We supply hobby and small commercial beekeepers and want a bee smoker of our own. The keeper carries it lit in one hand and puffs cool smoke into an open hive with that same hand.

1. Volume is 10,000 a year. Works cost is to stay under 12 euros.
2. A full squeeze delivers at least 0.5 litres of air and takes no more than 50 N. At rest, the part that the hand spans is no more than 110 mm across.
3. It refills by itself after each squeeze. Laid down on its air pump between hives, it must not sag shut.
4. Empty mass is at most 1.0 kg. With the lid shut, it stands no more than 300 mm high, to suit our tool boxes.
5. It holds at least 0.8 litres of fuel, loaded through a mouth at least 85 mm wide. The lid stays attached and swings back at least 150 degrees.
6. The lid shuts smoke-tight with a push of 40 N, stays shut when the smoker is tipped over, and opens with a pull of no more than 40 N from a gloved hand.
7. Fuel smoulders at about 400 °C at its base, and the outside of the pot reaches about 250 °C. Fuel is pressed down with up to 80 N. Pieces over 6 mm must not fall into the air inlet.
8. Smoke and sparks must not be drawn back into the air pump. The fuel stays alight for ten minutes without pumping.
9. The places where the hand holds it stay under 45 °C after half an hour.
10. It still works after a 1 m drop onto turf, and lasts five seasons outdoors.

It will be made in our own sheet-metal and joinery shop. The volume pays for simple press tools, but not for automatic assembly.

# The design

**One hand, half a litre**

The hand sets the layout. It has to carry the smoker, squeeze it and stay away from a 250 °C pot. I choose a wedge bellows: two boards hinged at one end, with a spring between them. Laid flat under the pot, a bellows of this size would add about 91 mm to the 247 mm of pot and lid, and 338 mm breaks the 300 mm limit. So it stands alongside, with its hinge end level with the pot's bottom. The air then leaves low down, where the fire needs it, and the hand grips the wide end at the top.

Boards of 150 x 100 mm opening 20 degrees sweep only ½ x 150² x sin 20° x 100 = 0.38 litres. I take 178 x 125 mm, which gives 0.68 litres at the same angle. Opening them 30 degrees would give more air, but the span over the steel edge strips would be 2 x 180 x sin 19.7° = 121 mm. At 20 degrees it is 91 mm.

The boards are 10 mm pine, which is cheap, light and slow to pass heat. Closed, they lie parallel and 3 mm apart, where the heads of the bracket bolts meet the outer board. That leaves room for the folded gusset. The gusset is 0.5 mm leather wrapped round both boards. Its ends lap over the whole narrow end and form the hinge; pulled taut, it also stops the opening.

The return spring is 1.8 mm wire, 32 mm outside, with 3.5 active coils, a free length of 57 mm and a rate of about 1.11 N/mm. Seats 7 mm deep in both boards give it 39 mm at rest and 17 mm when closed, so it pushes with 20 to 44 N. At rest that is 20 N x 62 mm = 1.2 Nm. I estimate that the pot, lying above the bellows, asks for 0.45 Nm.

At the end of the stroke the spring takes 44 x 64 / 178 = 16 N at the wide end. A working pressure of 0.02 bar adds 2,000 Pa x 0.178 m x 0.125 m / 2 = 22 N. That makes 38 N, or about 44 N with the fingers 23 mm in from the end.

**Air in, but no smoke back**

A pipe from bellows to pot would let the returning boards suck smoke in. I leave an open gap instead. Air leaves a 9 mm outlet, crosses 19.5 mm of free air and enters the 17 mm mouth of a tapered blast tube. The tube ends 1.5 mm short of the pot's axis, under the grate. The bellows refills through an 18 mm intake with four times the outlet's area, closed by a leather flap on the inside. Between squeezes the open tube lets the fire draw.

**A pot that cannot be soldered**

Soft solder would not survive 250 °C, so the hot joints are folded or riveted. Stainless steel would cost more. Tin melts at 232 °C, so a tin coat near the fire would go and leave the steel there to rust. Pot and blast tube are therefore of aluminised steel, DX53D+AS120, 0.46 mm thick; the lid is DC01 with a tin coat, in the same gauge. Its collar touches the pot's mouth, whose heat has still to be measured: if it nears 232 °C, the collar must be aluminised too. The wall weighs π x 100 x 169 x 0.46 mm³ of steel, or 192 g. At 0.8 mm it would weigh 333 g, and that alone would take the 890 g smoker past 1.0 kg.

The pot is 100 mm in diameter and 169 mm long. Above the grate it holds 129 mm x π x 49.5² = 1.0 litre. A 90 mm pot would hold 0.80, with nothing to spare. The wall is blanked and pierced flat, rolled, and closed by a 6 mm lock seam. The bottom is a shallow drawn cup, double-seamed on.

The grate is bare S355, 0.76 mm thick, because tin would melt at 400 °C. It has 5 mm holes, and three legs that stand on the floor and spring against the wall.

Two equal brackets of 1.52 mm DC01 hold the pot wall 33 mm off the wood. One die makes both. Each has two arms, and a slanting brace against forces along the pot. A single long saddle would give heat a wider path to the board.

The lid's hot rim comes within 27 mm of the board's face, right over the fingers. Two hoops of 3 mm galvanised wire, glued into the pot board, span the grip and keep the hand off pot and rim. They lean 30 degrees towards the wide end, so that the outer one lies ahead of the rim. The fingers have 21.5 mm under them, but only 18.3 mm at the wide end, where the steel strip stands 3.2 mm proud of the board. The wire stays 2.5 mm lower than the rim. Each hoop takes 172 mm of wire, or 9.5 g, and the pair brings the smoker from 870 to 890 g.

**A lid that wedges shut**

A latch and a gasket would be two more things to buy and fit, and the gasket would have to stand the heat. I size the pot's mouth to a cone of 3.5 degrees a side, and the lid's hemmed collar wedges on it. The slope is 0.06, well under the friction of steel on steel, so the lid holds itself.

This only works if the collar leaves almost straight. The hinge pin therefore stands 21 mm off the wall and 2.7 mm below the line where the hem seats. The far side of the hem then starts about 1.3 degrees off the axis, less than the cone's slope. With the pin level with the collar's flange, the near side would head 38 degrees into the mouth.

The hinge leaves are 1.52 mm S355, curled round a 3 mm pin. The nozzle is an oblique cone that leans away from the hand, with a 22 mm outlet. A coiled wire pull on its long side gives the glove a cooler hold than the sheet.

**Bought parts and assembly**

Tacks, staples, rivets, M5 carriage bolts, spring washers and square nuts are bought in stock sizes. The spring washers keep the joint tight as the pine shrinks. Everything goes together by hand:

1. Rivet the blast tube to the lower bracket.
2. Rivet the pot leaf and both brackets to the wall while both its ends are open, then seam on the bottom.
3. Rivet the lid leaf to the collar and the pull to the nozzle, and turn the nozzle's rim over the collar's flange.
4. Put in the grate, seat the lid, insert the pin and peen it.
5. Staple the flap to the pot board and drive in the bolts. Stand the spring between the boards, wrap and glue the gusset, and tack a steel strip round each board.
6. Glue the guard's hoops into the pot board. Set the brackets on the bolts and tighten the nuts.

**Check against the brief**

1. Cost: not costed, so the 12 euros aren't shown; parts, tools and hand work must be priced before release. Coated steel, the friction lid and the shared bracket die serve it; the wire guard and aluminised sheet add to it.
2. Air: met, 0.68 litres swept. Span: met, 91 mm. Squeeze: worked out at 38 to 44 N; to be tested, since the pressure depends on how fast the keeper squeezes.
3. Refilling and staying open: 1.2 Nm against an estimated 0.45 Nm; to be tested with fuel in.
4. Mass: met, 890 g with the guard. Height: met, 254 mm, including the bellows' lower corner.
5. Fuel: met, 1.0 litre. Mouth: met, 97 mm at the seam. Lid swing: met, 193 degrees from shut.
6. Lid: to be tested with the mouth aluminised, since the coat changes its grip. I estimate a 25 N pull after a 40 N push.
7. Holes: met, 5 mm. Pressing load: to be tested; I estimate that the hot grate bears 115 N.
8. Back-draught and staying alight: to be tested.
9. Hand temperature: to be tested, the guard's wires included.
10. Drop: not met with the lid open; to be tested with it shut. Life: to be tested.

Weak spots remain. The full stroke is 62 mm at the wide end, which is long for a small hand, and 0.68 litres is more than a gentle puff needs; the keeper can stop short. The guard covers only the grip, and the rest of the pot stays bare, at about 250 °C; the buyer has yet to be asked whether it needs a wire cage. Its finger room, 18.3 mm over the strip, is tight for a thick glove and has to be tried before release, as has the warmth of its wires. The hinge is light: with the lid open, I estimate that a sideways knock of 10 to 20 N on the pull starts to bend its leaves. A 1 m fall brings 8.7 J, which 20 N would need 0.44 m to stop, and leaves twice as strong still 0.22 m. Stiffening won't save them, so a leaflet in the box tells the keeper to set the smoker down before opening the lid, and the buyer must accept that limit before release.

design.py (build123d, millimetres) builds the pieces and their assembly, and ends with product, the parts list, where each made piece names the folder of its shop programs. Its other words: bodies: what moves as one, the first standing still; joins: how the copies of a body hold; joints: a tree, each at 0 in the pose drawn; after: joints that move first; holds_by: the pair that keeps a setting, or hand, or load; stops: copies that meet at the end of a range; springs: their two ends; order: each copy with the way it comes from, and how far; show: about six seconds of the product at work; comes_out: pulls right out; flexes: a piece that bends as the hinge; slings: cloth or cord fast to two bodies; bends: pressed aside as the other moves; in_place: wound, tied or threaded where it sits; limbs: a latch, tab or flap that bends as part of its piece; yearly: how many are made in a year; spec: the ratings, loads, sizes and flows of such a product.

FILE: design.py
import math

from build123d import *


# Stock, in the usual gauges
TIN = 0.46  # tinned sheet, and the aluminised sheet of pot and blast tube
PLATE, PLATE_R = 1.52, 1.6  # brackets and hinge leaves, and their inside bend radius
CLOTH, CLOTH_R, GLUE = 0.5, 0.5, 0.05
RIVET_D, RIVET_HOLE = 3, 3.2

# Bellows. A board runs from its hinge end along -x, with its inner face on z = 0.
BOARD_L, BOARD_W, BOARD_T = 178, 125, 10
WEDGE, HINGE_GAP = 20, 3  # angle at rest; room between the boards at the hinge
STROKE = WEDGE  # degrees, until the bolts' heads meet the outer board
SNIP_Z, SNIP_W = 1, 1.5  # under the strips, the cloth is snipped at the corners, so that it lies flat on the square ends
STRIP_W, STRIP_T, STRIP_EDGE = 12.7, 0.9, 0.4  # flat strip with rolled, round edges
STRIP_BACK = 0.5  # the strip stands back from the board's inner face, where the cloth flexes
STRIP_JOINT, STRIP_GAP = 36, 0.6  # its ends butt at the hinge end, so far off the middle
TACK_D, TACK_L, TACK_HEAD, TACK_HOLE = 1.2, 12, 3.6, 1.4
TACK_PITCH = 24
SIDE_TACKS = [-TACK_PITCH * (i + 0.5) for i in range(7)]
END_TACKS = [TACK_PITCH * i for i in range(-2, 3)]
INTAKE_X, INTAKE_D = -97, 18
OUTLET_D = 9
FLAP_L, FLAP_W, FLAP_T, FLAP_ROOT, FLAP_LIFT = 46, 30, 1, 17, 20
STAPLE_W, STAPLE_LEG, STAPLE_WIRE, STAPLE_B, STAPLE_PITCH, STAPLE_Y = 11.4, 6, 0.6, 0.75, 14, 22  # type 53
SPRING_X, SPRING_D, SPRING_WIRE, SPRING_COILS, SPRING_FREE = -64, 32, 1.8, 3.5, 57  # a straight coil with closed ends, sunk in both boards
SEAT_D, SEAT_DEPTH = 35, 7
GUARD_X, GUARD_W, GUARD_D, GUARD_R = [-146, -166], 108, 3, 6  # wire hoops over the fingers, glued into the pot board
GUARD_H, GUARD_LEAN, GUARD_DEPTH = 23, 30, 8  # height of the wire's middle over the board; degrees towards the wide end; depth of the holes

# Brackets. The web's face is x = 0, the foot points along -x and stands on z = 0.
BRACKET_X = [-30, -124]
FOOT_L, FOOT_W, FOOT_HOLE, FOOT_HOLE_Y, FOOT_HORN = 14.5, 41, 4.5, 13.5, 13.5
BOLT_D, BOLT_L, BOLT_HEAD, BOLT_HEAD_H, BOLT_HOLE, BOLT_X = 5, 20, 13, 3, 5.5, -9  # M5 carriage bolt, DIN 603
NECK_L, NECK_R = 3.5, 1.8  # the square neck is driven in; its corners, which bite 0.8 into the pine, are drawn rounded off
NUT_AF, NUT_H = 8, 4  # M5 square nut, DIN 557
WASHER_D, WASHER_B, WASHER_T = 9.2, 1.8, 1.2  # M5 spring washer, DIN 127
WAIST_Z, ELBOW_Y, ELBOW_Z = 7, 38, 35
TAB_ANGLE, TAB_W, TAB_L, TAB_RIVET = 35, 12, 14, 8
BRACE_W, BRACE_SLOT, BRACE_ROOT, BRACE_BEND, BRACE_ANGLE = 10, 2.5, 15, 21, 52
BRACE_TAB, BRACE_EDGE = 11, 4.5  # riveted under the pot, where the riveter passes the foot
RIB_L, RIB_W, RIB_H, RIB_Y, RIB_Z, RIB_ANGLE = 22, 2.2, 0.8, 20.5, 18, 53
LIP_RIVET_Z = 14.5  # for the blast tube; the hole stays empty in the upper bracket

# Pot. Its axis is z, from the bottom rim; +x is the hinge side.
POT_R, POT_L, POT_CLEAR = 50, 169, 33
BEAD_Z, BEAD_W, BEAD_H, BEAD_R = 152, 6, 3.5, 1.8
MOUTH_Z, MOUTH_TAPER = 154.2, 3.5  # the mouth is sized to a self-locking cone, on which the collar's hem wedges all round
LEAD_L, LEAD_IN = 1.5, 0.6  # its edge is turned in, and leads the collar on
SEAM_ANGLE, SEAM_W, SEAM_LINE = -121, 6, 0.5
RIM_H, RIM_HOOK = 4.2, 2
BOTTOM_R = 1
TUBE_MOUTH, TUBE_TIP, TUBE_L, TUBE_GAP, TUBE_FLAT = 8.5, 5.5, 62, 19.5, 24  # radii, length, air gap, half angle of the flat
LIP_W, LIP_L, TUBE_SLIT, TUBE_HOLE = 11, 10.5, 0.3, 16.2
GRATE_D, GRATE_T, GRATE_R, GRATE_H, GRATE_HOLE, GRATE_PITCH = 96, 0.76, 1.2, 40, 5, 9
LEGS, LEG_FIRST, LEG_W, LEG_ROOT, LEG_RELIEF = 3, 42, 10, 44, 2
LEG_ANGLE, LEG_SPREAD, LEG_PRESS = 83, 1.3, 0.2  # free, the legs stand so many degrees wider; their knees are drawn so far into the wall
TOE_ANGLE, TOE_R = 40, 4  # the toes are turned in and rounded, so that they ride over rim, rivets and blast tube

# Lid, as it sits when shut. The collar's flange lies under z = 0.
LID_Z, LID_AJAR, LID_OPEN = 172.5, 5, 188.5
COLLAR_R, COLLAR_H, COLLAR_HEM = 50.8, 16.5, 3.5
COLLAR_LAP, DIMPLE_D = 26, 6  # under the lid leaf
FLANGE_R, FLANGE_HOOK = 56, 2
RIM_LAP = 3  # in the rim, the nozzle's seam is a plain lap
NOZZLE_R, SPOUT_X, SPOUT_Z, SPOUT_R, SPOUT_TILT = 49, 63, 67.5, 11, 41
PIN_X, PIN_Z, PIN_D, PIN_HEAD, PIN_HEAD_H = 71, 154, 3, 5.5, 1.5
KNUCKLE_R, KNUCKLE_TURN, KNUCKLE_W, KNUCKLE_PLAY = 1.65, 270, 12, 0.3
LEAF_W = 25
LID_LEAF_FOOT, LID_LEAF_SLOT, LID_RIVET_Z, LID_RIVET_ANGLE = 13, 3, -8, 8
POT_LEAF_END, POT_LEAF_KNEE, POT_LEAF_RIVETS = 79, 106, [86, 98]
WIRE_D, COIL_R, COIL_PITCH, EYE_TURN = 2.5, 8, 3, 285
PULL_ALONG, PULL_ANGLE = 0.12, 16  # share of the nozzle's length; degrees to each side of its long side

# Sizes that follow
TACK_Z = STRIP_BACK + STRIP_W / 2
AXIS_Z = POT_CLEAR + POT_R
TUBE_BACK = -BRACKET_X[0] - PLATE  # the tube's flat lies on the lower bracket's web
TUBE_FLAT_COS = math.cos(math.radians(TUBE_FLAT))
OUTLET_X = -TUBE_BACK + TUBE_MOUTH * TUBE_FLAT_COS
TUBE_HOLE_Z = TUBE_BACK - TUBE_FLAT_COS * (TUBE_MOUTH - (TUBE_MOUTH - TUBE_TIP) * (POT_CLEAR - TUBE_GAP) / TUBE_L)
KNEE = PLATE_R + PLATE
HEM_Z = LID_Z - COLLAR_H + 1.5 * TIN  # where the shut lid's hem lies on the mouth
BRACE_L = (POT_CLEAR - BRACE_BEND - KNEE) / math.cos(math.radians(BRACE_ANGLE))
BRACE_RIVET = PLATE_R + BRACE_L * math.sin(math.radians(BRACE_ANGLE)) + BRACE_TAB - BRACE_EDGE
LOW = (Align.CENTER, Align.CENTER, Align.MIN)
HIGH = (Align.CENTER, Align.CENTER, Align.MAX)


def sin(angle):
    return math.sin(math.radians(angle))


def cos(angle):
    return math.cos(math.radians(angle))


def tan(angle):
    return math.tan(math.radians(angle))


def folded(t, start, heading, *moves):
    """The section of a folded sheet, along its middle line: a number is a straight, (angle, inside radius) a bend to the left."""
    point, way = Vector(start), Vector(cos(heading), sin(heading))
    with BuildSketch() as section:
        with BuildLine():
            for move in moves:
                edge = JernArc(point, way, move[1] + t / 2, move[0]) if isinstance(move, tuple) else Line(point, point + way * move)
                point, way = edge @ 1, edge % 1
        trace(line_width=t)
    return section.sketch


def on_wall(angle, z, radius=POT_R):
    """A place on a round wall, with z pointing outward."""
    return Rot(0, 0, angle) * Pos(radius, 0, z) * Rot(0, 90, 0)


# Places
BELLOWS_AXIS = Pos(0, 0, STRIP_W + STRIP_BACK + HINGE_GAP / 2)
OUTER = BELLOWS_AXIS * Rot(180, 0, 0) * Pos(0, 0, HINGE_GAP / 2)
INNER = BELLOWS_AXIS * Rot(0, WEDGE, 0) * Pos(0, 0, HINGE_GAP / 2)
HALFWAY = BELLOWS_AXIS * Rot(0, WEDGE / 2, 0)
BRACKETS = [INNER * Pos(x, 0, BOARD_T) for x in BRACKET_X]
GUARD_PLACES = [Pos(x, 0, BOARD_T) * Rot(0, -GUARD_LEAN, 0) for x in GUARD_X]  # on the pot board
POT = INNER * Pos(0, 0, BOARD_T + AXIS_Z) * Rot(0, -90, 0)
PIN = POT * Pos(PIN_X, 0, PIN_Z)
LID = PIN * Rot(0, LID_AJAR, 0) * Pos(-PIN_X, 0, LID_Z - PIN_Z)
SPOUT = Plane(Pos(SPOUT_X, 0, SPOUT_Z) * Rot(0, SPOUT_TILT, 0))
SEAT = Pos(SPRING_X, 0, SEAT_DEPTH)
SPRING_ENDS = [(board * SEAT).position for board in (OUTER, INNER)]
SPRING_LIFT = SPRING_D / 2 * tan(WEDGE / 2)  # the spring bows, so that its ends lie flat in the seats; it is drawn straight, and shorter by this at each end
SPRING_L = (SPRING_ENDS[1] - SPRING_ENDS[0]).length - 2 * SPRING_LIFT
SPRING = OUTER * SEAT * Rot(180, WEDGE / 2, 0) * Pos(0, 0, SPRING_LIFT)
TACK_ROWS = [[Pos(x, side * (BOARD_W / 2 + CLOTH + STRIP_T), TACK_Z) * Rot(-90 * side, 0, 0) for x in SIDE_TACKS] for side in (-1, 1)]
TACK_ROWS += [[Pos(x, y, TACK_Z) * Rot(0, turn, 0) for y in END_TACKS] for x, turn in ((2 * CLOTH + STRIP_T, 90), (-BOARD_L - CLOTH - STRIP_T, -90))]
TACKS = [place for row in TACK_ROWS for place in row]
TAB_RIVETS = [(180 + side * TAB_ANGLE, TAB_RIVET - x) for x in BRACKET_X for side in (-1, 1)] + [(180, BRACE_RIVET - x) for x in BRACKET_X]
LEAF_RIVETS = [(0, z) for z in POT_LEAF_RIVETS]
LID_RIVETS = [(side * LID_RIVET_ANGLE, LID_RIVET_Z) for side in (-1, 1)]


# Bellows
BOARD_HOLES = [(INTAKE_X, INTAKE_D), (OUTLET_X, OUTLET_D), *[(x + BOLT_X, BOLT_HOLE) for x in BRACKET_X]]


def make_outer_board():
    with BuildPart() as board:
        Box(BOARD_L, BOARD_W, BOARD_T, align=(Align.MAX, Align.CENTER, Align.MIN))
        with Locations(SEAT):
            Cylinder(SEAT_D / 2, BOARD_T, align=HIGH, mode=Mode.SUBTRACT)
    return board.part


def make_pot_board():
    with BuildPart() as board:
        add(make_outer_board())
        for x, d in BOARD_HOLES:
            with Locations((x, 0, BOARD_T)):
                Hole(d / 2)
        with Locations(*[place * Pos(0, side * GUARD_W / 2) for place in GUARD_PLACES for side in (-1, 1)]):
            Cylinder(GUARD_D / 2 + GLUE, 2 * GUARD_DEPTH, mode=Mode.SUBTRACT)
    return board.part


def on_board(x, z):
    """A point of the pot board's edge, seen from the plane halfway between the boards."""
    return tuple((HALFWAY.inverse() * INNER * Pos(x, 0, z)).position)[::2]


(NARROW_X, NARROW_Z), (WIDE_X, WIDE_Z) = on_board(0, SNIP_Z), on_board(-BOARD_L, SNIP_Z)  # where the cloth folds onto the boards' ends
GUSSET_SIDE, GUSSET_END, GUSSET_CORNER = NARROW_X - WIDE_X - 2 * CLOTH_R, BOARD_W - 2 * CLOTH_R, (90, CLOTH_R)
GUSSET_WRAP = [GUSSET_END, GUSSET_CORNER, GUSSET_SIDE, GUSSET_CORNER, GUSSET_END, GUSSET_CORNER, GUSSET_SIDE + CLOTH + GLUE, GUSSET_CORNER, GUSSET_END]
GUSSET_EDGE = [(NARROW_X - SNIP_W, NARROW_Z), on_board(-2 * SNIP_W, BOARD_T), on_board(SNIP_W - BOARD_L, BOARD_T), (WIDE_X + SNIP_W, WIDE_Z)]  # of a side
MARGIN_W, MARGIN_L = BOARD_W - 2 * SNIP_W, BOARD_T - SNIP_Z


def make_gusset():
    """One band round both boards; its ends lap at the narrow end and are the hinge."""
    # It is drawn taut; it creases inward as the boards close
    with BuildPart() as gusset:
        with BuildSketch():
            add(folded(CLOTH, (NARROW_X + CLOTH / 2, -GUSSET_END / 2), 90, *GUSSET_WRAP))
        extrude(amount=BOARD_L)
        with BuildSketch(Plane.XZ):
            Polygon((WIDE_X - 5, 0), (NARROW_X + 5, 0), (NARROW_X + 5, NARROW_Z), *GUSSET_EDGE, (WIDE_X - 5, WIDE_Z), align=None)
        extrude(amount=BOARD_W, both=True, mode=Mode.INTERSECT)
        with BuildSketch(Plane.XZ):  # the margins on the board's ends
            for start in ((WIDE_X - CLOTH / 2, WIDE_Z), (NARROW_X + CLOTH / 2, NARROW_Z), (NARROW_X + 1.5 * CLOTH + GLUE, NARROW_Z)):
                add(folded(CLOTH, start, 90, (-WEDGE / 2, CLOTH_R), MARGIN_L))
        extrude(amount=MARGIN_W / 2, both=True)
        mirror(about=Plane.XY)
    return gusset.part


STRIP_CORNER, STRIP_SIDE, STRIP_END = CLOTH_R + CLOTH, BOARD_L + CLOTH - 2 * CLOTH_R, BOARD_W - 2 * CLOTH_R
STRIP_START = (2 * CLOTH + STRIP_T / 2, STRIP_JOINT + STRIP_GAP / 2)
STRIP_RUNS = [(STRIP_END - STRIP_GAP) / 2 - STRIP_JOINT, STRIP_SIDE, STRIP_END, STRIP_SIDE, (STRIP_END - STRIP_GAP) / 2 + STRIP_JOINT]


def make_edge_strip():
    moves = [move for run in STRIP_RUNS for move in (run, (90, STRIP_CORNER))][:-1]
    with BuildPart() as strip:
        with BuildSketch(Plane.XY.offset(STRIP_BACK)):
            add(folded(STRIP_T, STRIP_START, 90, *moves))
        extrude(amount=STRIP_W)
        fillet([edge for edge in strip.edges().filter_by(Plane.XY) if edge.length > 1.5 * STRIP_T], STRIP_EDGE)
        with Locations(*TACKS):
            Hole(TACK_HOLE / 2, 2 * STRIP_T)
    return strip.part


def make_guard():
    """A wire hoop, square to z = 0, with its ends sunk below."""
    side, top = GUARD_W / 2, GUARD_H / cos(GUARD_LEAN)
    path = FilletPolyline((0, -side, -GUARD_DEPTH), (0, -side, top), (0, side, top), (0, side, -GUARD_DEPTH), radius=GUARD_R)
    with BuildPart() as guard:
        with BuildSketch(Plane(path @ 0, z_dir=path % 0)):
            Circle(GUARD_D / 2)
        sweep(path=path)
    return guard.part


def make_flap():
    with BuildPart() as flap:
        with BuildSketch():
            with Locations((0, (FLAP_L - FLAP_W) / 2 - 2)):
                RectangleRounded(FLAP_W, FLAP_L, 4)
        extrude(amount=-FLAP_T)
    return flap.part


def make_spring():
    with BuildPart() as spring:
        Cylinder(SPRING_D / 2, SPRING_L, align=LOW)
        Hole(SPRING_D / 2 - SPRING_WIRE)
    return spring.part


# Brackets
TAB_PLACES = [Pos(0, AXIS_Z) * Rot(0, 0, side * TAB_ANGLE) * Pos(0, -POT_R - KNEE) for side in (-1, 1)]  # on the web, where each tab's bend starts
RIB_PLACES = [Pos(side * RIB_Y, RIB_Z) * Rot(0, 0, 90 - side * (90 - RIB_ANGLE)) for side in (-1, 1)]
BRACE = [(BRACE_ANGLE, PLATE_R), BRACE_L, (90 - BRACE_ANGLE, PLATE_R), BRACE_TAB]


def bracket_web():
    outer, inner = [(TAB_PLACES[1] * Pos(side * TAB_W / 2, 0)).position for side in (1, -1)]
    neck = Vector(sin(TAB_ANGLE), -cos(TAB_ANGLE)) * 2 * PLATE
    with BuildSketch() as web:
        Polygon((0, KNEE), (FOOT_W / 2, KNEE), (FOOT_W / 2, WAIST_Z), (ELBOW_Y, ELBOW_Z), outer + neck, outer, inner, inner + neck,
                (BRACE_W / 2 + BRACE_SLOT, BRACE_ROOT), (BRACE_W / 2, BRACE_ROOT), (BRACE_W / 2, BRACE_BEND), (0, BRACE_BEND), align=None)
        for corner, radius in (((FOOT_W / 2, WAIST_Z), 10), ((ELBOW_Y, ELBOW_Z), 6), ((BRACE_W / 2 + BRACE_SLOT, BRACE_ROOT), 1), ((BRACE_W / 2, BRACE_ROOT), 1)):
            fillet(web.vertices().sort_by_distance((*corner, 0))[0], radius)
        mirror(about=Plane.YZ)
    return web.sketch


def bracket_foot():
    """The foot's outline: a lobe for the bolt between two horns."""
    heel = PLATE - KNEE
    with BuildSketch() as foot:
        Polygon((heel, 0), (heel, FOOT_W / 2), (2 - FOOT_HORN, FOOT_W / 2), (-FOOT_HORN - 1, FOOT_HOLE_Y), (1 - FOOT_HORN, FOOT_HOLE_Y - 4), (-FOOT_L, 5), (-FOOT_L, 0), align=None)
        fillet([v for v in foot.vertices() if v.X < heel - 1 and v.Y > 1], 2)
        mirror(about=Plane.XZ)
    return foot.sketch


FOOT_HOLES = [((BOLT_X, 0), BOLT_HOLE), ((BOLT_X, FOOT_HOLE_Y), FOOT_HOLE), ((BOLT_X, -FOOT_HOLE_Y), FOOT_HOLE)]


def rib():
    """A pressed rib's slopes, at 45 degrees, from z = 0 up."""
    with BuildPart() as ridge:
        with BuildSketch():
            SlotOverall(RIB_L + 2 * RIB_H, RIB_W + 2 * RIB_H)
        extrude(amount=RIB_H, taper=45)
    return ridge.part


def make_bracket():
    web = Plane.YZ
    with BuildPart() as bracket:
        with BuildSketch(web):
            add(bracket_web())
        extrude(amount=PLATE)
        with BuildSketch():
            add(bracket_foot())
        extrude(amount=PLATE)
        with BuildSketch(Plane.XZ):
            add(folded(PLATE, (PLATE / 2, KNEE), -90, (-90, PLATE_R)))
        extrude(amount=FOOT_W / 2, both=True)
        with BuildSketch(Plane.XZ):
            add(folded(PLATE, (PLATE / 2, BRACE_BEND), 90, *BRACE))
        extrude(amount=BRACE_W / 2, both=True)
        with Locations((-BRACE_RIVET, 0, POT_CLEAR)):
            Hole(RIVET_HOLE / 2, 2 * PLATE)
        for place in TAB_PLACES:
            with BuildSketch(Plane(web.location * place * Plane.YZ.location)):
                add(folded(PLATE, (0, PLATE / 2), 0, (-90, PLATE_R), TAB_L - PLATE_R))
            extrude(amount=TAB_W / 2, both=True)
            with Locations(web.location * place * Pos(0, KNEE, -TAB_RIVET) * Rot(90, 0, 0)):
                Hole(RIVET_HOLE / 2, 2 * PLATE)
        for depth, mode in ((0, Mode.ADD), (PLATE, Mode.SUBTRACT)):
            with Locations(*[web.offset(depth).location * place * Rot(180, 0, 0) for place in RIB_PLACES]):
                add(rib(), mode=mode)
        for at, d in FOOT_HOLES:
            with Locations(at):
                Hole(d / 2, 2 * PLATE)
        with Locations(web.location * Pos(0, LIP_RIVET_Z)):
            Hole(RIVET_HOLE / 2, 2 * PLATE)
    return bracket.part


# Pot
def mouth_r(z):
    return COLLAR_R + (HEM_Z - z) * tan(MOUTH_TAPER)


BEADED = [(POT_R, BEAD_Z - BEAD_W / 2), (POT_R + BEAD_H, BEAD_Z), *[(mouth_r(z), z) for z in (MOUTH_Z, POT_L - LEAD_L)], (mouth_r(POT_L) - LEAD_IN, POT_L)]
LOCK = (RIM_H + 2 * TIN, BEAD_Z - BEAD_W / 2 - 1)  # the seam's hooks are notched away below and above


def wall_section(inside, outside, start):
    """The wall from start to its edge, between two distances from its outer skin."""
    skin = [(POT_R, start), *BEADED]
    with BuildSketch() as section:
        with BuildLine():
            for off in (inside, outside):
                FilletPolyline(*[(r + off, z) for r, z in skin], radius=BEAD_R)
            for r, z in (skin[0], skin[-1]):
                Line((r + inside, z), (r + outside, z))
        make_face()
    return section.sketch


def plies(*corners):
    """A part of the double seam, by plies outward from the wall's skin and height. The folds inside it are drawn square"""
    with BuildSketch() as section:
        Polygon(*[(POT_R + ply * TIN, z) for ply, z in corners], align=None)
    return section.sketch


def make_pot_wall():
    seam, line = [math.degrees(width / POT_R) for width in (SEAM_W, SEAM_LINE)]
    with BuildPart() as wall:
        with BuildSketch(Plane.XZ):
            add(wall_section(-TIN, 0, TIN))
            add(plies((0, TIN), (2, TIN), (2, 2.5 * TIN + RIM_HOOK), (1, 2.5 * TIN + RIM_HOOK), (1, 2 * TIN), (0, 2 * TIN)))  # hooked into the bottom's rim
        revolve(axis=Axis.Z)
        with BuildSketch(Plane.XZ.rotated((0, 0, SEAM_ANGLE - seam / 2))):  # lock seam; its folds are drawn solid
            with Locations((POT_R - 2 * TIN, LOCK[0])):
                Rectangle(4 * TIN, LOCK[1] - LOCK[0], align=Align.MIN)
            add(wall_section(-2 * TIN, -TIN / 2, LOCK[1]))  # it runs on as a plain lap, pressed flush outside
        revolve(axis=Axis.Z, revolution_arc=seam)
        with BuildSketch(Plane.XZ.rotated((0, 0, SEAM_ANGLE + seam / 2 - 2 * line))):  # the lap's edge
            add(wall_section(-TIN, TIN, LOCK[1]))
        revolve(axis=Axis.Z, revolution_arc=line, mode=Mode.SUBTRACT)
        with Locations(*[on_wall(*at) for at in TAB_RIVETS + LEAF_RIVETS]):
            Hole(RIVET_HOLE / 2, 2 * PLATE)
        with Locations(on_wall(180, TUBE_HOLE_Z)):
            Hole(TUBE_HOLE / 2, 4)
    return wall.part


BOTTOM_Z = RIM_H + BOTTOM_R  # top of the recessed floor
BOTTOM_CUP = [POT_R - 2 * TIN - BOTTOM_R, (-90, BOTTOM_R), RIM_H - 3.5 * TIN]

def make_pot_bottom():
    """A shallow cup, double-seamed over the wall's hook."""
    tip = RIM_H - 1.5 * TIN - RIM_HOOK
    with BuildPart() as bottom:
        with BuildSketch(Plane.XZ) as section:
            add(plies((-2, RIM_H / 2), (-2, 0), (3, 0), (3, RIM_H), (0, RIM_H), (0, tip), (1, tip), (1, RIM_H - TIN), (2, RIM_H - TIN), (2, TIN), (-1, TIN), (-1, RIM_H / 2)))
            fillet([v for v in section.vertices() if v.Y < TIN / 2 or v.X > POT_R + 2.5 * TIN], 1.5 * TIN)
            add(folded(TIN, (0, BOTTOM_Z - TIN / 2), 0, *BOTTOM_CUP))
        revolve(axis=Axis.Z)
    return bottom.part


def make_blast_tube():
    """Tapered along z, with a flat on x = 0 that runs on as the lip."""
    with BuildPart() as tube:
        for less, mode in ((0, Mode.ADD), (TIN, Mode.SUBTRACT)):
            for z, r in ((0, TUBE_MOUTH), (TUBE_L, TUBE_TIP)):
                with BuildSketch(Plane.XY.offset(z)):
                    with Locations(Pos(r * TUBE_FLAT_COS, 0) * Rot(0, 0, 180)):
                        Circle(r - less)
                    split(bisect_by=Plane.YZ.offset(less))
            loft(mode=mode)
        with Locations((TUBE_TIP, 0, 0)):  # butt seam
            Box(2 * TUBE_MOUTH, TUBE_SLIT, TUBE_L, align=(Align.MIN, Align.CENTER, Align.MIN), mode=Mode.SUBTRACT)
        with BuildSketch(Plane.YZ):
            add(tube_lip())
            with Locations((0, LIP_RIVET_Z - TUBE_GAP)):
                Circle(RIVET_HOLE / 2, mode=Mode.SUBTRACT)
        extrude(amount=TIN)
    return tube.part


def tube_lip():
    neck = TUBE_MOUTH * sin(TUBE_FLAT) - 1
    with BuildSketch() as lip:
        with Locations((0, -1)):
            RectangleRounded(LIP_W, LIP_L - 1, 2, align=(Align.CENTER, Align.MAX))
        Rectangle(2 * neck, 2, align=(Align.CENTER, Align.MAX))
    return lip.sketch


GRATE_HOLES = [(GRATE_PITCH * (i + j % 2 / 2), GRATE_PITCH * sin(60) * j) for i in range(-5, 6) for j in range(-5, 6)]
GRATE_HOLES = [p for p in GRATE_HOLES if math.hypot(*p) < LEG_ROOT - GRATE_HOLE]
LEG_HEADINGS = [LEG_FIRST + 360 / LEGS * i for i in range(LEGS)]
LEG_KNEE = math.sqrt((POT_R - TIN + LEG_PRESS) ** 2 - (LEG_W / 2) ** 2)  # the knee's corners lie on the wall
LEG_L = (LEG_KNEE - LEG_ROOT - GRATE_R - GRATE_T) / cos(LEG_ANGLE)
TOE_SLOPE = LEG_ANGLE + TOE_ANGLE

TOE_L = (GRATE_H - BOTTOM_Z - LEG_L * sin(LEG_ANGLE) - (GRATE_R + GRATE_T) * (1 - cos(TOE_SLOPE))) / sin(TOE_SLOPE)
LEG = [(-LEG_ANGLE, GRATE_R), LEG_L, (-TOE_ANGLE, GRATE_R), TOE_L]


def grate_disc():
    with BuildSketch() as disc:
        Circle(GRATE_D / 2)
        with PolarLocations(LEG_ROOT, LEGS, LEG_FIRST):
            Rectangle(GRATE_D, LEG_W, align=(Align.MIN, Align.CENTER), mode=Mode.SUBTRACT)
            with Locations(*[(-LEG_RELIEF, side * (LEG_W + LEG_RELIEF) / 2) for side in (-1, 1)]):
                SlotOverall(GRATE_D, LEG_RELIEF, align=(Align.MIN, Align.CENTER), mode=Mode.SUBTRACT)
    return disc.sketch


def make_grate():
    """The legs' knees spring against the wall, and their toes stand on the flat of the floor."""
    with BuildPart() as grate:
        with BuildSketch():
            add(grate_disc())
            with Locations(*GRATE_HOLES):
                Circle(GRATE_HOLE / 2, mode=Mode.SUBTRACT)
        extrude(amount=-GRATE_T)
        with BuildSketch(*[Plane.XZ.rotated((0, 0, heading)) for heading in LEG_HEADINGS]):
            add(folded(GRATE_T, (LEG_ROOT, -GRATE_T / 2), 0, *LEG))
        extrude(amount=LEG_W / 2, both=True)
        fillet(grate.edges().group_by(Axis.Z)[1], TOE_R)
    return grate.part


# Lid
COLLAR_FOLDS = [FLANGE_R - COLLAR_R - 3.5 * TIN, (90, TIN), COLLAR_H - 3.5 * TIN, (180, TIN / 2), COLLAR_HEM - 1.5 * TIN]  # flange, wall, hem
TONGUE = (COLLAR_HEM + TIN - COLLAR_H, -3 * TIN)  # between hem and flange


def make_collar():
    lap = math.degrees(COLLAR_LAP / COLLAR_R)
    with BuildPart() as collar:
        with BuildSketch(Plane.XZ):
            add(folded(TIN, (FLANGE_R - 1.5 * TIN, -TIN / 2), 180, *COLLAR_FOLDS))
        revolve(axis=Axis.Z)
        with BuildSketch(Plane.XZ.rotated((0, 0, -lap / 2))):  # one end runs on as a tongue over the other; both plies are drawn as one
            with Locations((COLLAR_R + TIN / 2, TONGUE[0])):
                Rectangle(1.5 * TIN, TONGUE[1] - TONGUE[0], align=Align.MIN)
        revolve(axis=Axis.Z, revolution_arc=lap)
        # Both plies are dimpled out level with the hem: the lid leaf lies on the dimples, and the rivets' ends lie in them
        for top, r, mode in ((3 * TIN, DIMPLE_D / 2 + TIN, Mode.ADD), (TIN, DIMPLE_D / 2, Mode.SUBTRACT)):
            with Locations(*[on_wall(*at, COLLAR_R + top) for at in LID_RIVETS]):
                Cone(r + 2 * TIN, r, 2 * TIN, align=HIGH, mode=mode)
        with Locations(*[on_wall(*at, COLLAR_R) for at in LID_RIVETS]):
            Hole(RIVET_HOLE / 2, 2 * PLATE)
    return collar.part


def on_nozzle(angle, along):
    """A point of the nozzle's skin: angle from its short side, and share of the way from base to spout."""
    way = Vector(cos(angle), sin(angle))
    return way * NOZZLE_R * (1 - along) + SPOUT.from_local_coords(way * SPOUT_R) * along


def eye_seat(side):
    """The nozzle's skin under an eye of the pull, with z pointing outward."""
    angle = 180 - side * PULL_ANGLE
    point, across = on_nozzle(angle, PULL_ALONG), on_nozzle(angle + 1, PULL_ALONG) - on_nozzle(angle - 1, PULL_ALONG)
    return Plane(point, z_dir=across.cross(on_nozzle(angle, 1) - point))


def make_nozzle():
    long_side, short_side = [on_nozzle(angle, 1) - on_nozzle(angle, 0) for angle in (180, 0)]
    long_wall, short_wall = [TIN * side.length / side.Z for side in (long_side, short_side)]
    with BuildPart() as nozzle:
        with BuildSketch(Plane.XZ):  # rim, turned under the collar's flange
            add(folded(TIN, (NOZZLE_R / 2, TIN / 2), 0, FLANGE_R - 1.5 * TIN - NOZZLE_R / 2, (-180, TIN / 2), FLANGE_HOOK))
        revolve(axis=Axis.Z)
        with BuildSketch(Plane.XZ):  # the lap's second ply
            add(folded(1.5 * TIN, (NOZZLE_R, 1.25 * TIN), 0, FLANGE_R - 1.5 * TIN - NOZZLE_R, (-180, TIN), FLANGE_HOOK))
        revolve(axis=Axis.Z, revolution_arc=math.degrees(RIM_LAP / FLANGE_R))
        with BuildSketch():
            Circle(NOZZLE_R)
        with BuildSketch(SPOUT):
            Circle(SPOUT_R)
        loft()
        with BuildSketch(Plane(on_nozzle(0, 0), x_dir=(0, 1, 0), z_dir=short_side).offset(PLATE)):  # lock seam; its folds are drawn solid
            with Locations((0, -TIN)):
                RectangleRounded(SEAM_W - 1, 4 * TIN, 1.5 * TIN)
        extrude(amount=short_side.length - PLATE - TIN)
        with BuildSketch():
            with Locations(((long_wall - short_wall) / 2, 0)):
                Circle(NOZZLE_R - (long_wall + short_wall) / 2)
        with BuildSketch(SPOUT):
            Circle(SPOUT_R - TIN)
        loft(mode=Mode.SUBTRACT)
        with Locations(eye_seat(-1), eye_seat(1)):
            Hole(RIVET_HOLE / 2, 2 * PLATE)
    return nozzle.part


def pull_path():
    """The wire's middle line: an eye, a leg, two coils, a leg and an eye."""
    near, far = eye_seat(-1), eye_seat(1)
    up, slope = (near.z_dir + far.z_dir).normalized(), near.z_dir.get_angle(far.z_dir) / 2
    reach = far.origin.Y / cos(slope)
    ridge = Plane((near.origin + far.origin) / 2 + up * reach * sin(slope), x_dir=(0, -1, 0), z_dir=up)
    turns, lift = 2 - slope / 180, COIL_R + WIRE_D / 2
    coil = Pos(0, -turns * COIL_PITCH / 2, lift / cos(slope)) * Rot(-90, 0, 0) * Rot(0, 0, 90 + slope) * Edge.make_helix(COIL_PITCH, turns * COIL_PITCH, COIL_R)
    coil = ridge.location * coil
    edges = [coil]
    for end, seat in ((0, near), (1, far)):
        way, centre = seat.z_dir.cross(ridge.y_dir) * (1 - 2 * end), seat.origin + seat.z_dir * WIRE_D / 2
        way = way if way.dot(centre - ridge.origin) > 0 else -way
        leg = Edge.make_line(coil @ end, coil @ end + way * (centre - coil @ end).dot(way))
        inward = (centre - leg @ 1).normalized()
        eye = Edge.make_circle((centre - leg @ 1).length, Plane(centre, x_dir=-inward, z_dir=way.cross(inward)), 0, EYE_TURN)
        edges += [leg, eye]
    return edges


def make_pull():
    with BuildPart() as pull:
        path = Wire(pull_path())
        with BuildSketch(Plane(path @ 0, z_dir=path % 0)):
            Circle(WIRE_D / 2)
        sweep(path=path)
    return pull.part


LID_LEAF_Z = PIN_Z - LID_Z + KNUCKLE_R  # underside of the upright
LID_TABS = [Rot(0, 0, angle) * Pos(COLLAR_R + 3 * TIN + KNEE, 0) for angle, _ in LID_RIVETS]  # where each tab's bend starts
LID_TAB_W = (LEAF_W - LID_LEAF_SLOT) / 2


def lid_leaf_upright():
    inner, outer = [(LID_TABS[1] * Pos(0, side * LID_TAB_W / 2)).position for side in (-1, 1)]
    notch_x, notch_y = PIN_X - 2 * (KNUCKLE_R + PLATE), KNUCKLE_W / 2 + KNUCKLE_PLAY
    with BuildSketch() as upright:
        Polygon((inner.X + 2, 0), (inner.X + 2, inner.Y), inner, outer, (outer.X + 2, LEAF_W / 2), (PIN_X, LEAF_W / 2), (PIN_X, notch_y), (notch_x, notch_y), (notch_x, 0), align=None)
        for corner in ((inner.X + 2, inner.Y), (notch_x, notch_y)):  # notches are rounded, so that they don't crack
            fillet(upright.vertices().sort_by_distance((*corner, 0))[0], 1.2)
        mirror(about=Plane.XZ)
    return upright.sketch


def make_lid_leaf():
    """Its foot is two tabs, each square to the collar."""
    with BuildPart() as leaf:
        with BuildSketch(Plane.XY.offset(LID_LEAF_Z)):
            add(lid_leaf_upright())
        extrude(amount=PLATE, dir=(0, 0, 1))
        with BuildSketch(*[Plane(place * Plane.XZ.location) for place in LID_TABS]):
            add(folded(PLATE, (0, LID_LEAF_Z + PLATE / 2), 180, (-90, PLATE_R), LID_LEAF_FOOT - PLATE_R))
        extrude(amount=LID_TAB_W / 2, both=True)
        with BuildSketch(Plane.XZ.offset(KNUCKLE_W / 2 + KNUCKLE_PLAY), Plane.XZ.offset(-LEAF_W / 2)):
            add(folded(PLATE, (PIN_X, LID_LEAF_Z + PLATE / 2), 0, (-KNUCKLE_TURN, KNUCKLE_R)))
        extrude(amount=(LEAF_W - KNUCKLE_W) / 2 - KNUCKLE_PLAY)
        with Locations(*[on_wall(*at, COLLAR_R) for at in LID_RIVETS]):
            Hole(RIVET_HOLE / 2, 4 * PLATE)
    return leaf.part


# The pot leaf's slope is the tangent from its knee over the top of the knuckle.
LEAF_SPAN = Vector(PIN_Z - POT_LEAF_KNEE, PIN_X - POT_R - KNEE)
LEAF_SLOPE = math.degrees(math.atan2(LEAF_SPAN.Y, LEAF_SPAN.X) + math.asin((KNEE + KNUCKLE_R) / LEAF_SPAN.length))
LEAF_ARM = math.sqrt(LEAF_SPAN.length**2 - (KNEE + KNUCKLE_R) ** 2)
LEAF_NECK, LEAF_CORNER = 4, 2.5


def make_pot_leaf():
    with BuildPart() as leaf:
        with BuildSketch(Plane.XZ):
            add(folded(PLATE, (POT_R + PLATE / 2, POT_LEAF_END), 90, POT_LEAF_KNEE - POT_LEAF_END, (-LEAF_SLOPE, PLATE_R), LEAF_ARM, (KNUCKLE_TURN, KNUCKLE_R)))
        extrude(amount=LEAF_W / 2, both=True)
        fillet(leaf.edges().filter_by(Axis.X).group_by(Axis.Z)[0], LEAF_CORNER)
        with Locations(*[Pos(PIN_X, side * LEAF_W / 2, PIN_Z) * Rot(0, LEAF_SLOPE, 0) for side in (-1, 1)]):
            Box(2 * LEAF_NECK, LEAF_W - KNUCKLE_W, 2 * LEAF_NECK, mode=Mode.SUBTRACT)  # room for the lid leaf's knuckles
        with Locations(*[on_wall(*at) for at in LEAF_RIVETS]):
            Hole(RIVET_HOLE / 2, 2 * PLATE)
    return leaf.part


PIN_L, PIN_PEEN, PIN_PEEN_H = LEAF_W + 0.2, 4.5, 1


def make_hinge_pin(peened=True):
    with BuildPart() as pin:
        Cylinder(PIN_HEAD / 2, PIN_HEAD_H, align=HIGH)
        fillet(pin.edges().sort_by(Axis.Z)[0], 0.8 * PIN_HEAD_H)
        Cylinder(PIN_D / 2, PIN_L + (0 if peened else PIN_PEEN_H * (PIN_PEEN / PIN_D) ** 2), align=LOW)
        if peened:
            with Locations((0, 0, PIN_L)):
                Cylinder(PIN_PEEN / 2, PIN_PEEN_H, align=LOW)
            fillet(pin.edges().sort_by(Axis.Z)[-1], PIN_PEEN_H / 2)
    return pin.part


# Bought parts
def dome(d, h):
    """A domed head, from z = 0 up."""
    with BuildPart() as head:
        with BuildSketch(Plane.XZ):
            with BuildLine():
                Polyline((0, h), (0, 0), (d / 2, 0))
                TangentArc((0, h), (d / 2, 0), tangent=(1, 0))
            make_face()
        revolve(axis=Axis.Z)
    return head.part


def make_rivet(grip, head=5.5):
    """Semi-tubular rivet as set: an oval head on z = 0, the rolled end under the grip."""
    with BuildPart() as rivet:
        add(dome(head, 0.9))
        Cylinder(RIVET_D / 2, grip, align=HIGH)
        with Locations((0, 0, -grip)):
            Cylinder(0.75 * RIVET_D, 0.5, align=HIGH)
            fillet(rivet.edges().sort_by(Axis.Z)[0], 0.4)
            Hole(0.35 * RIVET_D, 0.5)
    return rivet.part


def make_tack():
    with BuildPart() as tack:
        add(dome(TACK_HEAD, 0.7))
        Cylinder(TACK_D / 2, TACK_L - 2, align=HIGH)
        with Locations((0, 0, 2 - TACK_L)):
            Cone(0.1, TACK_D / 2, 2, align=HIGH)
    return tack.part


def make_staple():
    middle, tip, top = (STAPLE_W - STAPLE_WIRE) / 2, STAPLE_WIRE - STAPLE_LEG, (Align.CENTER, Align.MAX)
    with BuildPart() as staple:
        with BuildSketch(Plane.XZ):
            with Locations((0, STAPLE_WIRE)):
                Rectangle(STAPLE_W, STAPLE_LEG - STAPLE_WIRE, align=top)
            Rectangle(STAPLE_W - 2 * STAPLE_WIRE, STAPLE_LEG, align=top, mode=Mode.SUBTRACT)
            for x in (-middle, middle):  # chisel points
                Polygon((x - STAPLE_WIRE / 2, tip + STAPLE_WIRE), (x, tip), (x + STAPLE_WIRE / 2, tip + STAPLE_WIRE), align=None)
        extrude(amount=STAPLE_B / 2, both=True)
    return staple.part


def make_bolt():
    with BuildPart() as bolt:
        add(dome(BOLT_HEAD, BOLT_HEAD_H))
        Box(BOLT_D, BOLT_D, NECK_L, align=HIGH)
        fillet(bolt.edges().filter_by(Axis.Z), NECK_R)
        Cylinder(BOLT_D / 2, BOLT_L, align=HIGH)
        chamfer(bolt.edges().sort_by(Axis.Z)[0], 0.5)
    return bolt.part


def make_washer():
    with BuildPart() as washer:
        Cylinder(WASHER_D / 2, WASHER_T, align=LOW)
        Hole(WASHER_D / 2 - WASHER_B)
        with Locations(Pos(WASHER_D / 2, 0, WASHER_T / 2) * Rot(30, 0, 0)):  # the split
            Box(WASHER_D / 2, 0.3, 4 * WASHER_T, mode=Mode.SUBTRACT)
    return washer.part


def make_nut():
    with BuildPart() as nut:
        Box(NUT_AF, NUT_AF, NUT_H, align=LOW)
        chamfer(nut.edges().group_by(Axis.Z)[-1], 0.4)
        Hole(BOLT_D / 2)
    return nut.part


WALL_GRIP, PULL_GRIP = [grip + TIN + 0.06 for grip in (PLATE, WIRE_D)]  # with the curve of the wall
COLLAR_GRIP = PLATE + 2 * TIN
POT_RIVETS = [POT * on_wall(*at, POT_R + PLATE) for at in TAB_RIVETS]
POT_RIVETS += [POT * on_wall(*at, POT_R + PLATE - WALL_GRIP) * Rot(180, 0, 0) for at in LEAF_RIVETS]
POT_RIVETS += [BRACKETS[0] * Pos(0, 0, LIP_RIVET_Z) * Rot(0, -90, 0)]
COLLAR_RIVETS = [LID * on_wall(*at, COLLAR_R + 3 * TIN + PLATE) for at in LID_RIVETS]
PULL_RIVETS = [LID * eye_seat(side).offset(WIRE_D).location for side in (-1, 1)]
ALL_TACKS = [board * place for board in (OUTER, INNER) for place in TACKS]

if __name__ == "__main__":
    strip, tack, staple, bracket, washer, bolt, nut = make_edge_strip(), make_tack(), make_staple(), make_bracket(), make_washer(), make_bolt(), make_nut()
    rivet, collar_rivet, pull_rivet = make_rivet(WALL_GRIP), make_rivet(COLLAR_GRIP), make_rivet(PULL_GRIP, 8)
    guard = make_guard()
    assembly = Compound(children=[
        OUTER * make_outer_board(),  # Outer board-1
        INNER * make_pot_board(),  # Pot board-1
        HALFWAY * make_gusset(),  # Gusset-1
        *[board * strip for board in (OUTER, INNER)],  # Edge strip
        *[place * tack for place in ALL_TACKS],  # Tack
        INNER * Pos(INTAKE_X, 0, 0) * make_flap(),  # Flap-1
        *[INNER * Pos(INTAKE_X + side * STAPLE_PITCH / 2, STAPLE_Y, -FLAP_T) * Rot(180, 0, 0) * staple for side in (-1, 1)],  # Staple
        SPRING * make_spring(),  # Spring-1
        *[INNER * place * guard for place in GUARD_PLACES],  # Guard
        *[place * bracket for place in BRACKETS],  # Bracket
        *[place * Pos(BOLT_X, 0, -BOARD_T) * Rot(180, 0, 0) * bolt for place in BRACKETS],  # Bolt
        *[place * Pos(BOLT_X, 0, PLATE) * washer for place in BRACKETS],  # Spring washer
        *[place * Pos(BOLT_X, 0, PLATE + WASHER_T) * nut for place in BRACKETS],  # Nut
        POT * make_pot_wall(),  # Pot wall-1
        POT * make_pot_bottom(),  # Pot bottom-1
        BRACKETS[0] * Pos(PLATE, 0, TUBE_GAP) * make_blast_tube(),  # Blast tube-1
        POT * Pos(0, 0, GRATE_H) * make_grate(),  # Grate-1
        POT * make_pot_leaf(),  # Pot leaf-1
        *[place * rivet for place in POT_RIVETS],  # Rivet
        PIN * Rot(-90, 0, 0) * Pos(0, 0, -PIN_L / 2) * make_hinge_pin(),  # Hinge pin-1
        LID * make_collar(),  # Collar-1
        LID * make_nozzle(),  # Nozzle-1
        LID * make_lid_leaf(),  # Lid leaf-1
        *[place * collar_rivet for place in COLLAR_RIVETS],  # Collar rivet
        LID * make_pull(),  # Pull-1
        *[place * pull_rivet for place in PULL_RIVETS],  # Pull rivet
    ])


def xyz(vector):
    return [round(v, 3) for v in vector]


def copies(name, first, last):
    return [f"{name}-{i}" for i in range(first, last + 1)]


def made(folder, material="steel DC01", finish="#664632 steel", **more):
    return {"folder": folder, "material": material, "finish": finish, **more}


def bought(name, grams, **more):
    return {"bought": name, "material": "steel", "finish": "#58463a steel", "grams": grams, **more}


def way(place, *direction):
    return xyz((place * Pos(*direction)).position - place.position)


def put(copy, place, direction, travel):
    return {"put": [copy] if isinstance(copy, str) else copy, "from": way(place, *direction), "travel": travel}


def drive(name, places, travel):
    """One step for all the copies that go in the same way."""
    rows = {}
    for i, place in enumerate(places):
        rows.setdefault(tuple(way(place, *UP)), []).append(f"{name}-{i + 1}")
    return [{"put": row, "from": direction, "travel": travel} for direction, row in rows.items()]


LID_COPIES = ["Collar-1", "Nozzle-1", "Lid leaf-1", "Pull-1", "Hinge pin-1", *copies("Collar rivet", 1, 2), *copies("Pull rivet", 1, 2)]
POT_COPIES = ["Pot board-1", "Edge strip-2", *copies("Guard", 1, 2), *copies("Tack", len(TACKS) + 1, 2 * len(TACKS)), "Flap-1", *copies("Staple", 1, 2), *copies("Bracket", 1, 2), *copies("Bolt", 1, 2),
              *copies("Spring washer", 1, 2), *copies("Nut", 1, 2), "Pot wall-1", "Pot bottom-1", "Blast tube-1", "Pot leaf-1", *copies("Rivet", 1, 9)]
UP, DOWN = (0, 0, 1), (0, 0, -1)

product = {
    "name": "Bellows bee smoker",
    "yearly": 10000,
    "pieces": {
        "Outer board": made("outer_board", "pine", "#a8875a pine"),
        "Pot board": made("pot_board", "pine", "#a8875a pine"),
        "Gusset": made("gusset", "leather", "#4a2428 leather"),
        "Edge strip": made("edge_strip"),
        "Flap": made("flap", "leather", "brown leather"),
        "Spring": made("spring", "spring steel", "steel"),
        "Guard": made("guard", "mild steel S235", "#58463a steel"),
        "Bracket": made("bracket"),
        "Pot wall": made("pot_wall", "steel DX53D+AS120", set=True),
        "Pot bottom": made("pot_bottom", "steel DX53D+AS120", set=True),
        "Blast tube": made("blast_tube", "steel DX53D+AS120"),
        "Grate": made("grate", "structural steel S355", "steel", flexible=True),
        "Pot leaf": made("pot_leaf", "structural steel S355"),
        "Hinge pin": made("hinge_pin", "cold-heading steel C10C", set=True),
        "Collar": made("collar", set=True, flexible=True),
        "Nozzle": made("nozzle", set=True),
        "Lid leaf": made("lid_leaf", "structural steel S355"),
        "Pull": made("pull", "mild steel S235"),
        "Tack": bought("nail 1.2 x 12, round head 3.6, steel", 0.13),
        "Staple": bought("staple 53/6, crown 11.4 x leg 6, fine wire", 0.08),
        "Bolt": bought("carriage bolt M5 x 20, DIN 603, class 4.6, zinc plated", 4.4, threads=[{"male": True, "d": BOLT_D, "pitch": 0.8, "from": [0, 0, -BOLT_L], "to": [0, 0, -4.3]}]),
        "Spring washer": bought("spring lock washer M5, DIN 127 B, 5.1 x 9.2 x 1.2", 0.36),
        "Nut": bought("square nut M5, DIN 557", 1.3, threads=[{"male": False, "d": BOLT_D, "pitch": 0.8, "from": [0, 0, 0], "to": [0, 0, NUT_H]}]),
        "Rivet": bought("semi-tubular rivet 3 x 4, oval head, steel", 0.23, set=True),
        "Collar rivet": bought("semi-tubular rivet 3 x 4.5, oval head, steel", 0.26, set=True),
        "Pull rivet": bought("semi-tubular rivet 3 x 5, large oval head, steel", 0.4, set=True),
    },
    "bodies": {"outer board": [], "pot": POT_COPIES, "lid": LID_COPIES, "grate": ["Grate-1"]},

    "joins": [  # tacks and staples hold by their grip in the pine
        ["Gusset-1", "Outer board-1", "glue"], ["Gusset-1", "Pot board-1", "glue"],
        *[[guard, "Pot board-1", "glue"] for guard in copies("Guard", 1, 2)],
        ["Pot bottom-1", "Pot wall-1", "crimp"], ["Nozzle-1", "Collar-1", "crimp"],
        ["Hinge pin-1", "Lid leaf-1", "stake"],  # it is captive between its heads, and free to turn in both leaves
        *[[rivet, under, "stake"] for rivet, under in zip(copies("Rivet", 1, 9), ["Pot wall-1"] * 6 + ["Pot leaf-1"] * 2 + ["Blast tube-1"])],
        *[[rivet, "Collar-1", "stake"] for rivet in copies("Collar rivet", 1, 2)],
        *[[rivet, "Nozzle-1", "stake"] for rivet in copies("Pull rivet", 1, 2)],
        *[[bolt, "Pot board-1", "press"] for bolt in copies("Bolt", 1, 2)],
    ],
    "joints": [
        # The cloth hinge has no fixed axis; the taut gusset ends the opening
        {"name": "bellows", "type": "hinge", "on": "outer board", "moves": "pot", "at": xyz(BELLOWS_AXIS.position), "axis": [0, -1, 0], "range": [0, STROKE], "flexes": "Gusset-1"},
        {"name": "lid", "type": "hinge", "on": "pot", "moves": "lid", "at": xyz(PIN.position), "axis": [0, 1, 0], "range": [-LID_AJAR, LID_OPEN], "holds_by": ["Collar-1", "Pot wall-1"]},
        # The grate can also be turned, and goes in with its legs beside the blast tube
        {"name": "grate", "type": "slide", "on": "pot", "moves": "grate", "at": xyz(POT.position), "axis": way(POT, *UP), "range": [0, POT_L], "after": {"lid": LID_OPEN}, "comes_out": True, "holds_by": ["Grate-1", "Pot wall-1"]},
    ],
    "stops": [{"joint": "lid", "at": -LID_AJAR, "between": ["Collar-1", "Pot wall-1"]}, {"joint": "lid", "at": LID_OPEN, "between": ["Nozzle-1", "Pot leaf-1"]},
              {"joint": "bellows", "at": STROKE, "between": ["Bolt-2", "Outer board-1"]}],
    "slings": [["Gusset-1", "outer board", "pot"]],
    "bends": [["Collar-1", "Pot wall-1"], ["Grate-1", "Pot wall-1"]],  # the mouth and the pot leaf give as well as the collar; of the grate, only the legs
    "springs": [{"copy": "Spring-1", "from": ["outer board", xyz(SPRING_ENDS[0])], "to": ["pot", xyz(SPRING_ENDS[1])]}],
    "limbs": [{"name": "flap", "of": "Flap-1", "box": [[-FLAP_W, -FLAP_L, -2 * FLAP_T], [FLAP_W, FLAP_ROOT, FLAP_T]], "at": xyz((INNER * Pos(INTAKE_X, FLAP_ROOT, -FLAP_T / 2)).position), "axis": way(INNER, 1, 0, 0), "range": [0, FLAP_LIFT]}],

    "order": [
        {"group": "collar", "steps": [
            {"put": ["Collar-1"]},
            put("Lid leaf-1", LID, (1, 0, 0), 30),
            *drive("Collar rivet", COLLAR_RIVETS, 10)]},
        {"group": "lid", "steps": [
            {"put": ["Nozzle-1"]},
            put("Pull-1", LID, (-0.6, 0, 0.8), 30),
            *drive("Pull rivet", PULL_RIVETS, 10),
            put("@collar", LID, DOWN, 30)]},
        {"group": "lower bracket", "steps": [
            {"put": ["Bracket-1"]},
            put("Blast tube-1", POT, DOWN, 10),
            put("Rivet-9", POT_RIVETS[8], UP, 6)]},
        {"group": "pot", "steps": [
            {"put": ["Pot wall-1"]},
            put("Pot leaf-1", POT, (1, 0, 0), 30),
            put("@lower bracket", POT, (-1, 0, 0), 70),
            put("Bracket-2", POT, (-1, 0, 0), 30),
            *drive("Rivet", POT_RIVETS[:8], 6),
            put("Pot bottom-1", POT, DOWN, 20),
            put("Grate-1", POT, UP, 180),
            put("@lid", POT, UP, 30),
            put("Hinge pin-1", POT, (0, -1, 0), 40)]},
        {"put": ["Outer board-1"]},
        put("Spring-1", SPRING, UP, 20),
        {"group": "pot board", "steps": [
            {"put": ["Pot board-1"]},
            put(["Flap-1", *copies("Bolt", 1, 2)], INNER, DOWN, 20),
            put(copies("Staple", 1, 2), INNER, DOWN, 10)]},
        put("@pot board", SPRING, UP, 20),
        {"put": ["Gusset-1"], "in_place": "wound"},
        put("Edge strip-1", OUTER, UP, 20),
        put("Edge strip-2", INNER, UP, 20),
        *drive("Tack", ALL_TACKS, 15),
        put(copies("Guard", 1, 2), INNER * GUARD_PLACES[0], UP, 20),
        put("@pot", INNER, UP, 20),
        put(copies("Spring washer", 1, 2), INNER, UP, 11),
        put(copies("Nut", 1, 2), INNER, UP, 11),
    ],
    "spec": {
        "grams": 890,
        "use": "held, outdoor",
        "drop_mm": 1000,
        "hot": {"Grate-1": 400},
        "work": [{"drive": "bellows", "by": "hand", "out": "bellows", "travel": STROKE}],
        "flows": [
            {"of": "air", "bar": 0.02, "in": xyz((INNER * Pos(INTAKE_X, 0, BOARD_T - 1)).position), "out": xyz((INNER * Pos(OUTLET_X, 0, BOARD_T - 1)).position), "open": {"flap": FLAP_LIFT}, "bore": 6},
            {"of": "air", "bar": 0, "in": xyz((POT * Pos(-POT_R - 5, 0, TUBE_HOLE_Z)).position), "out": xyz((LID * SPOUT.location * Pos(0, 0, -10)).position), "bore": 4},
        ],
    },
    "show": [{"move": {"lid": LID_OPEN}, "seconds": 1.2}, {"move": {"lid": -LID_AJAR}, "seconds": 1.2},
             *[{"move": {"bellows": STROKE}, "seconds": 0.7}, {"move": {"bellows": 0, "flap": FLAP_LIFT}, "seconds": 0.7}, {"move": {"flap": 0}, "seconds": 0.2}] * 2],
}
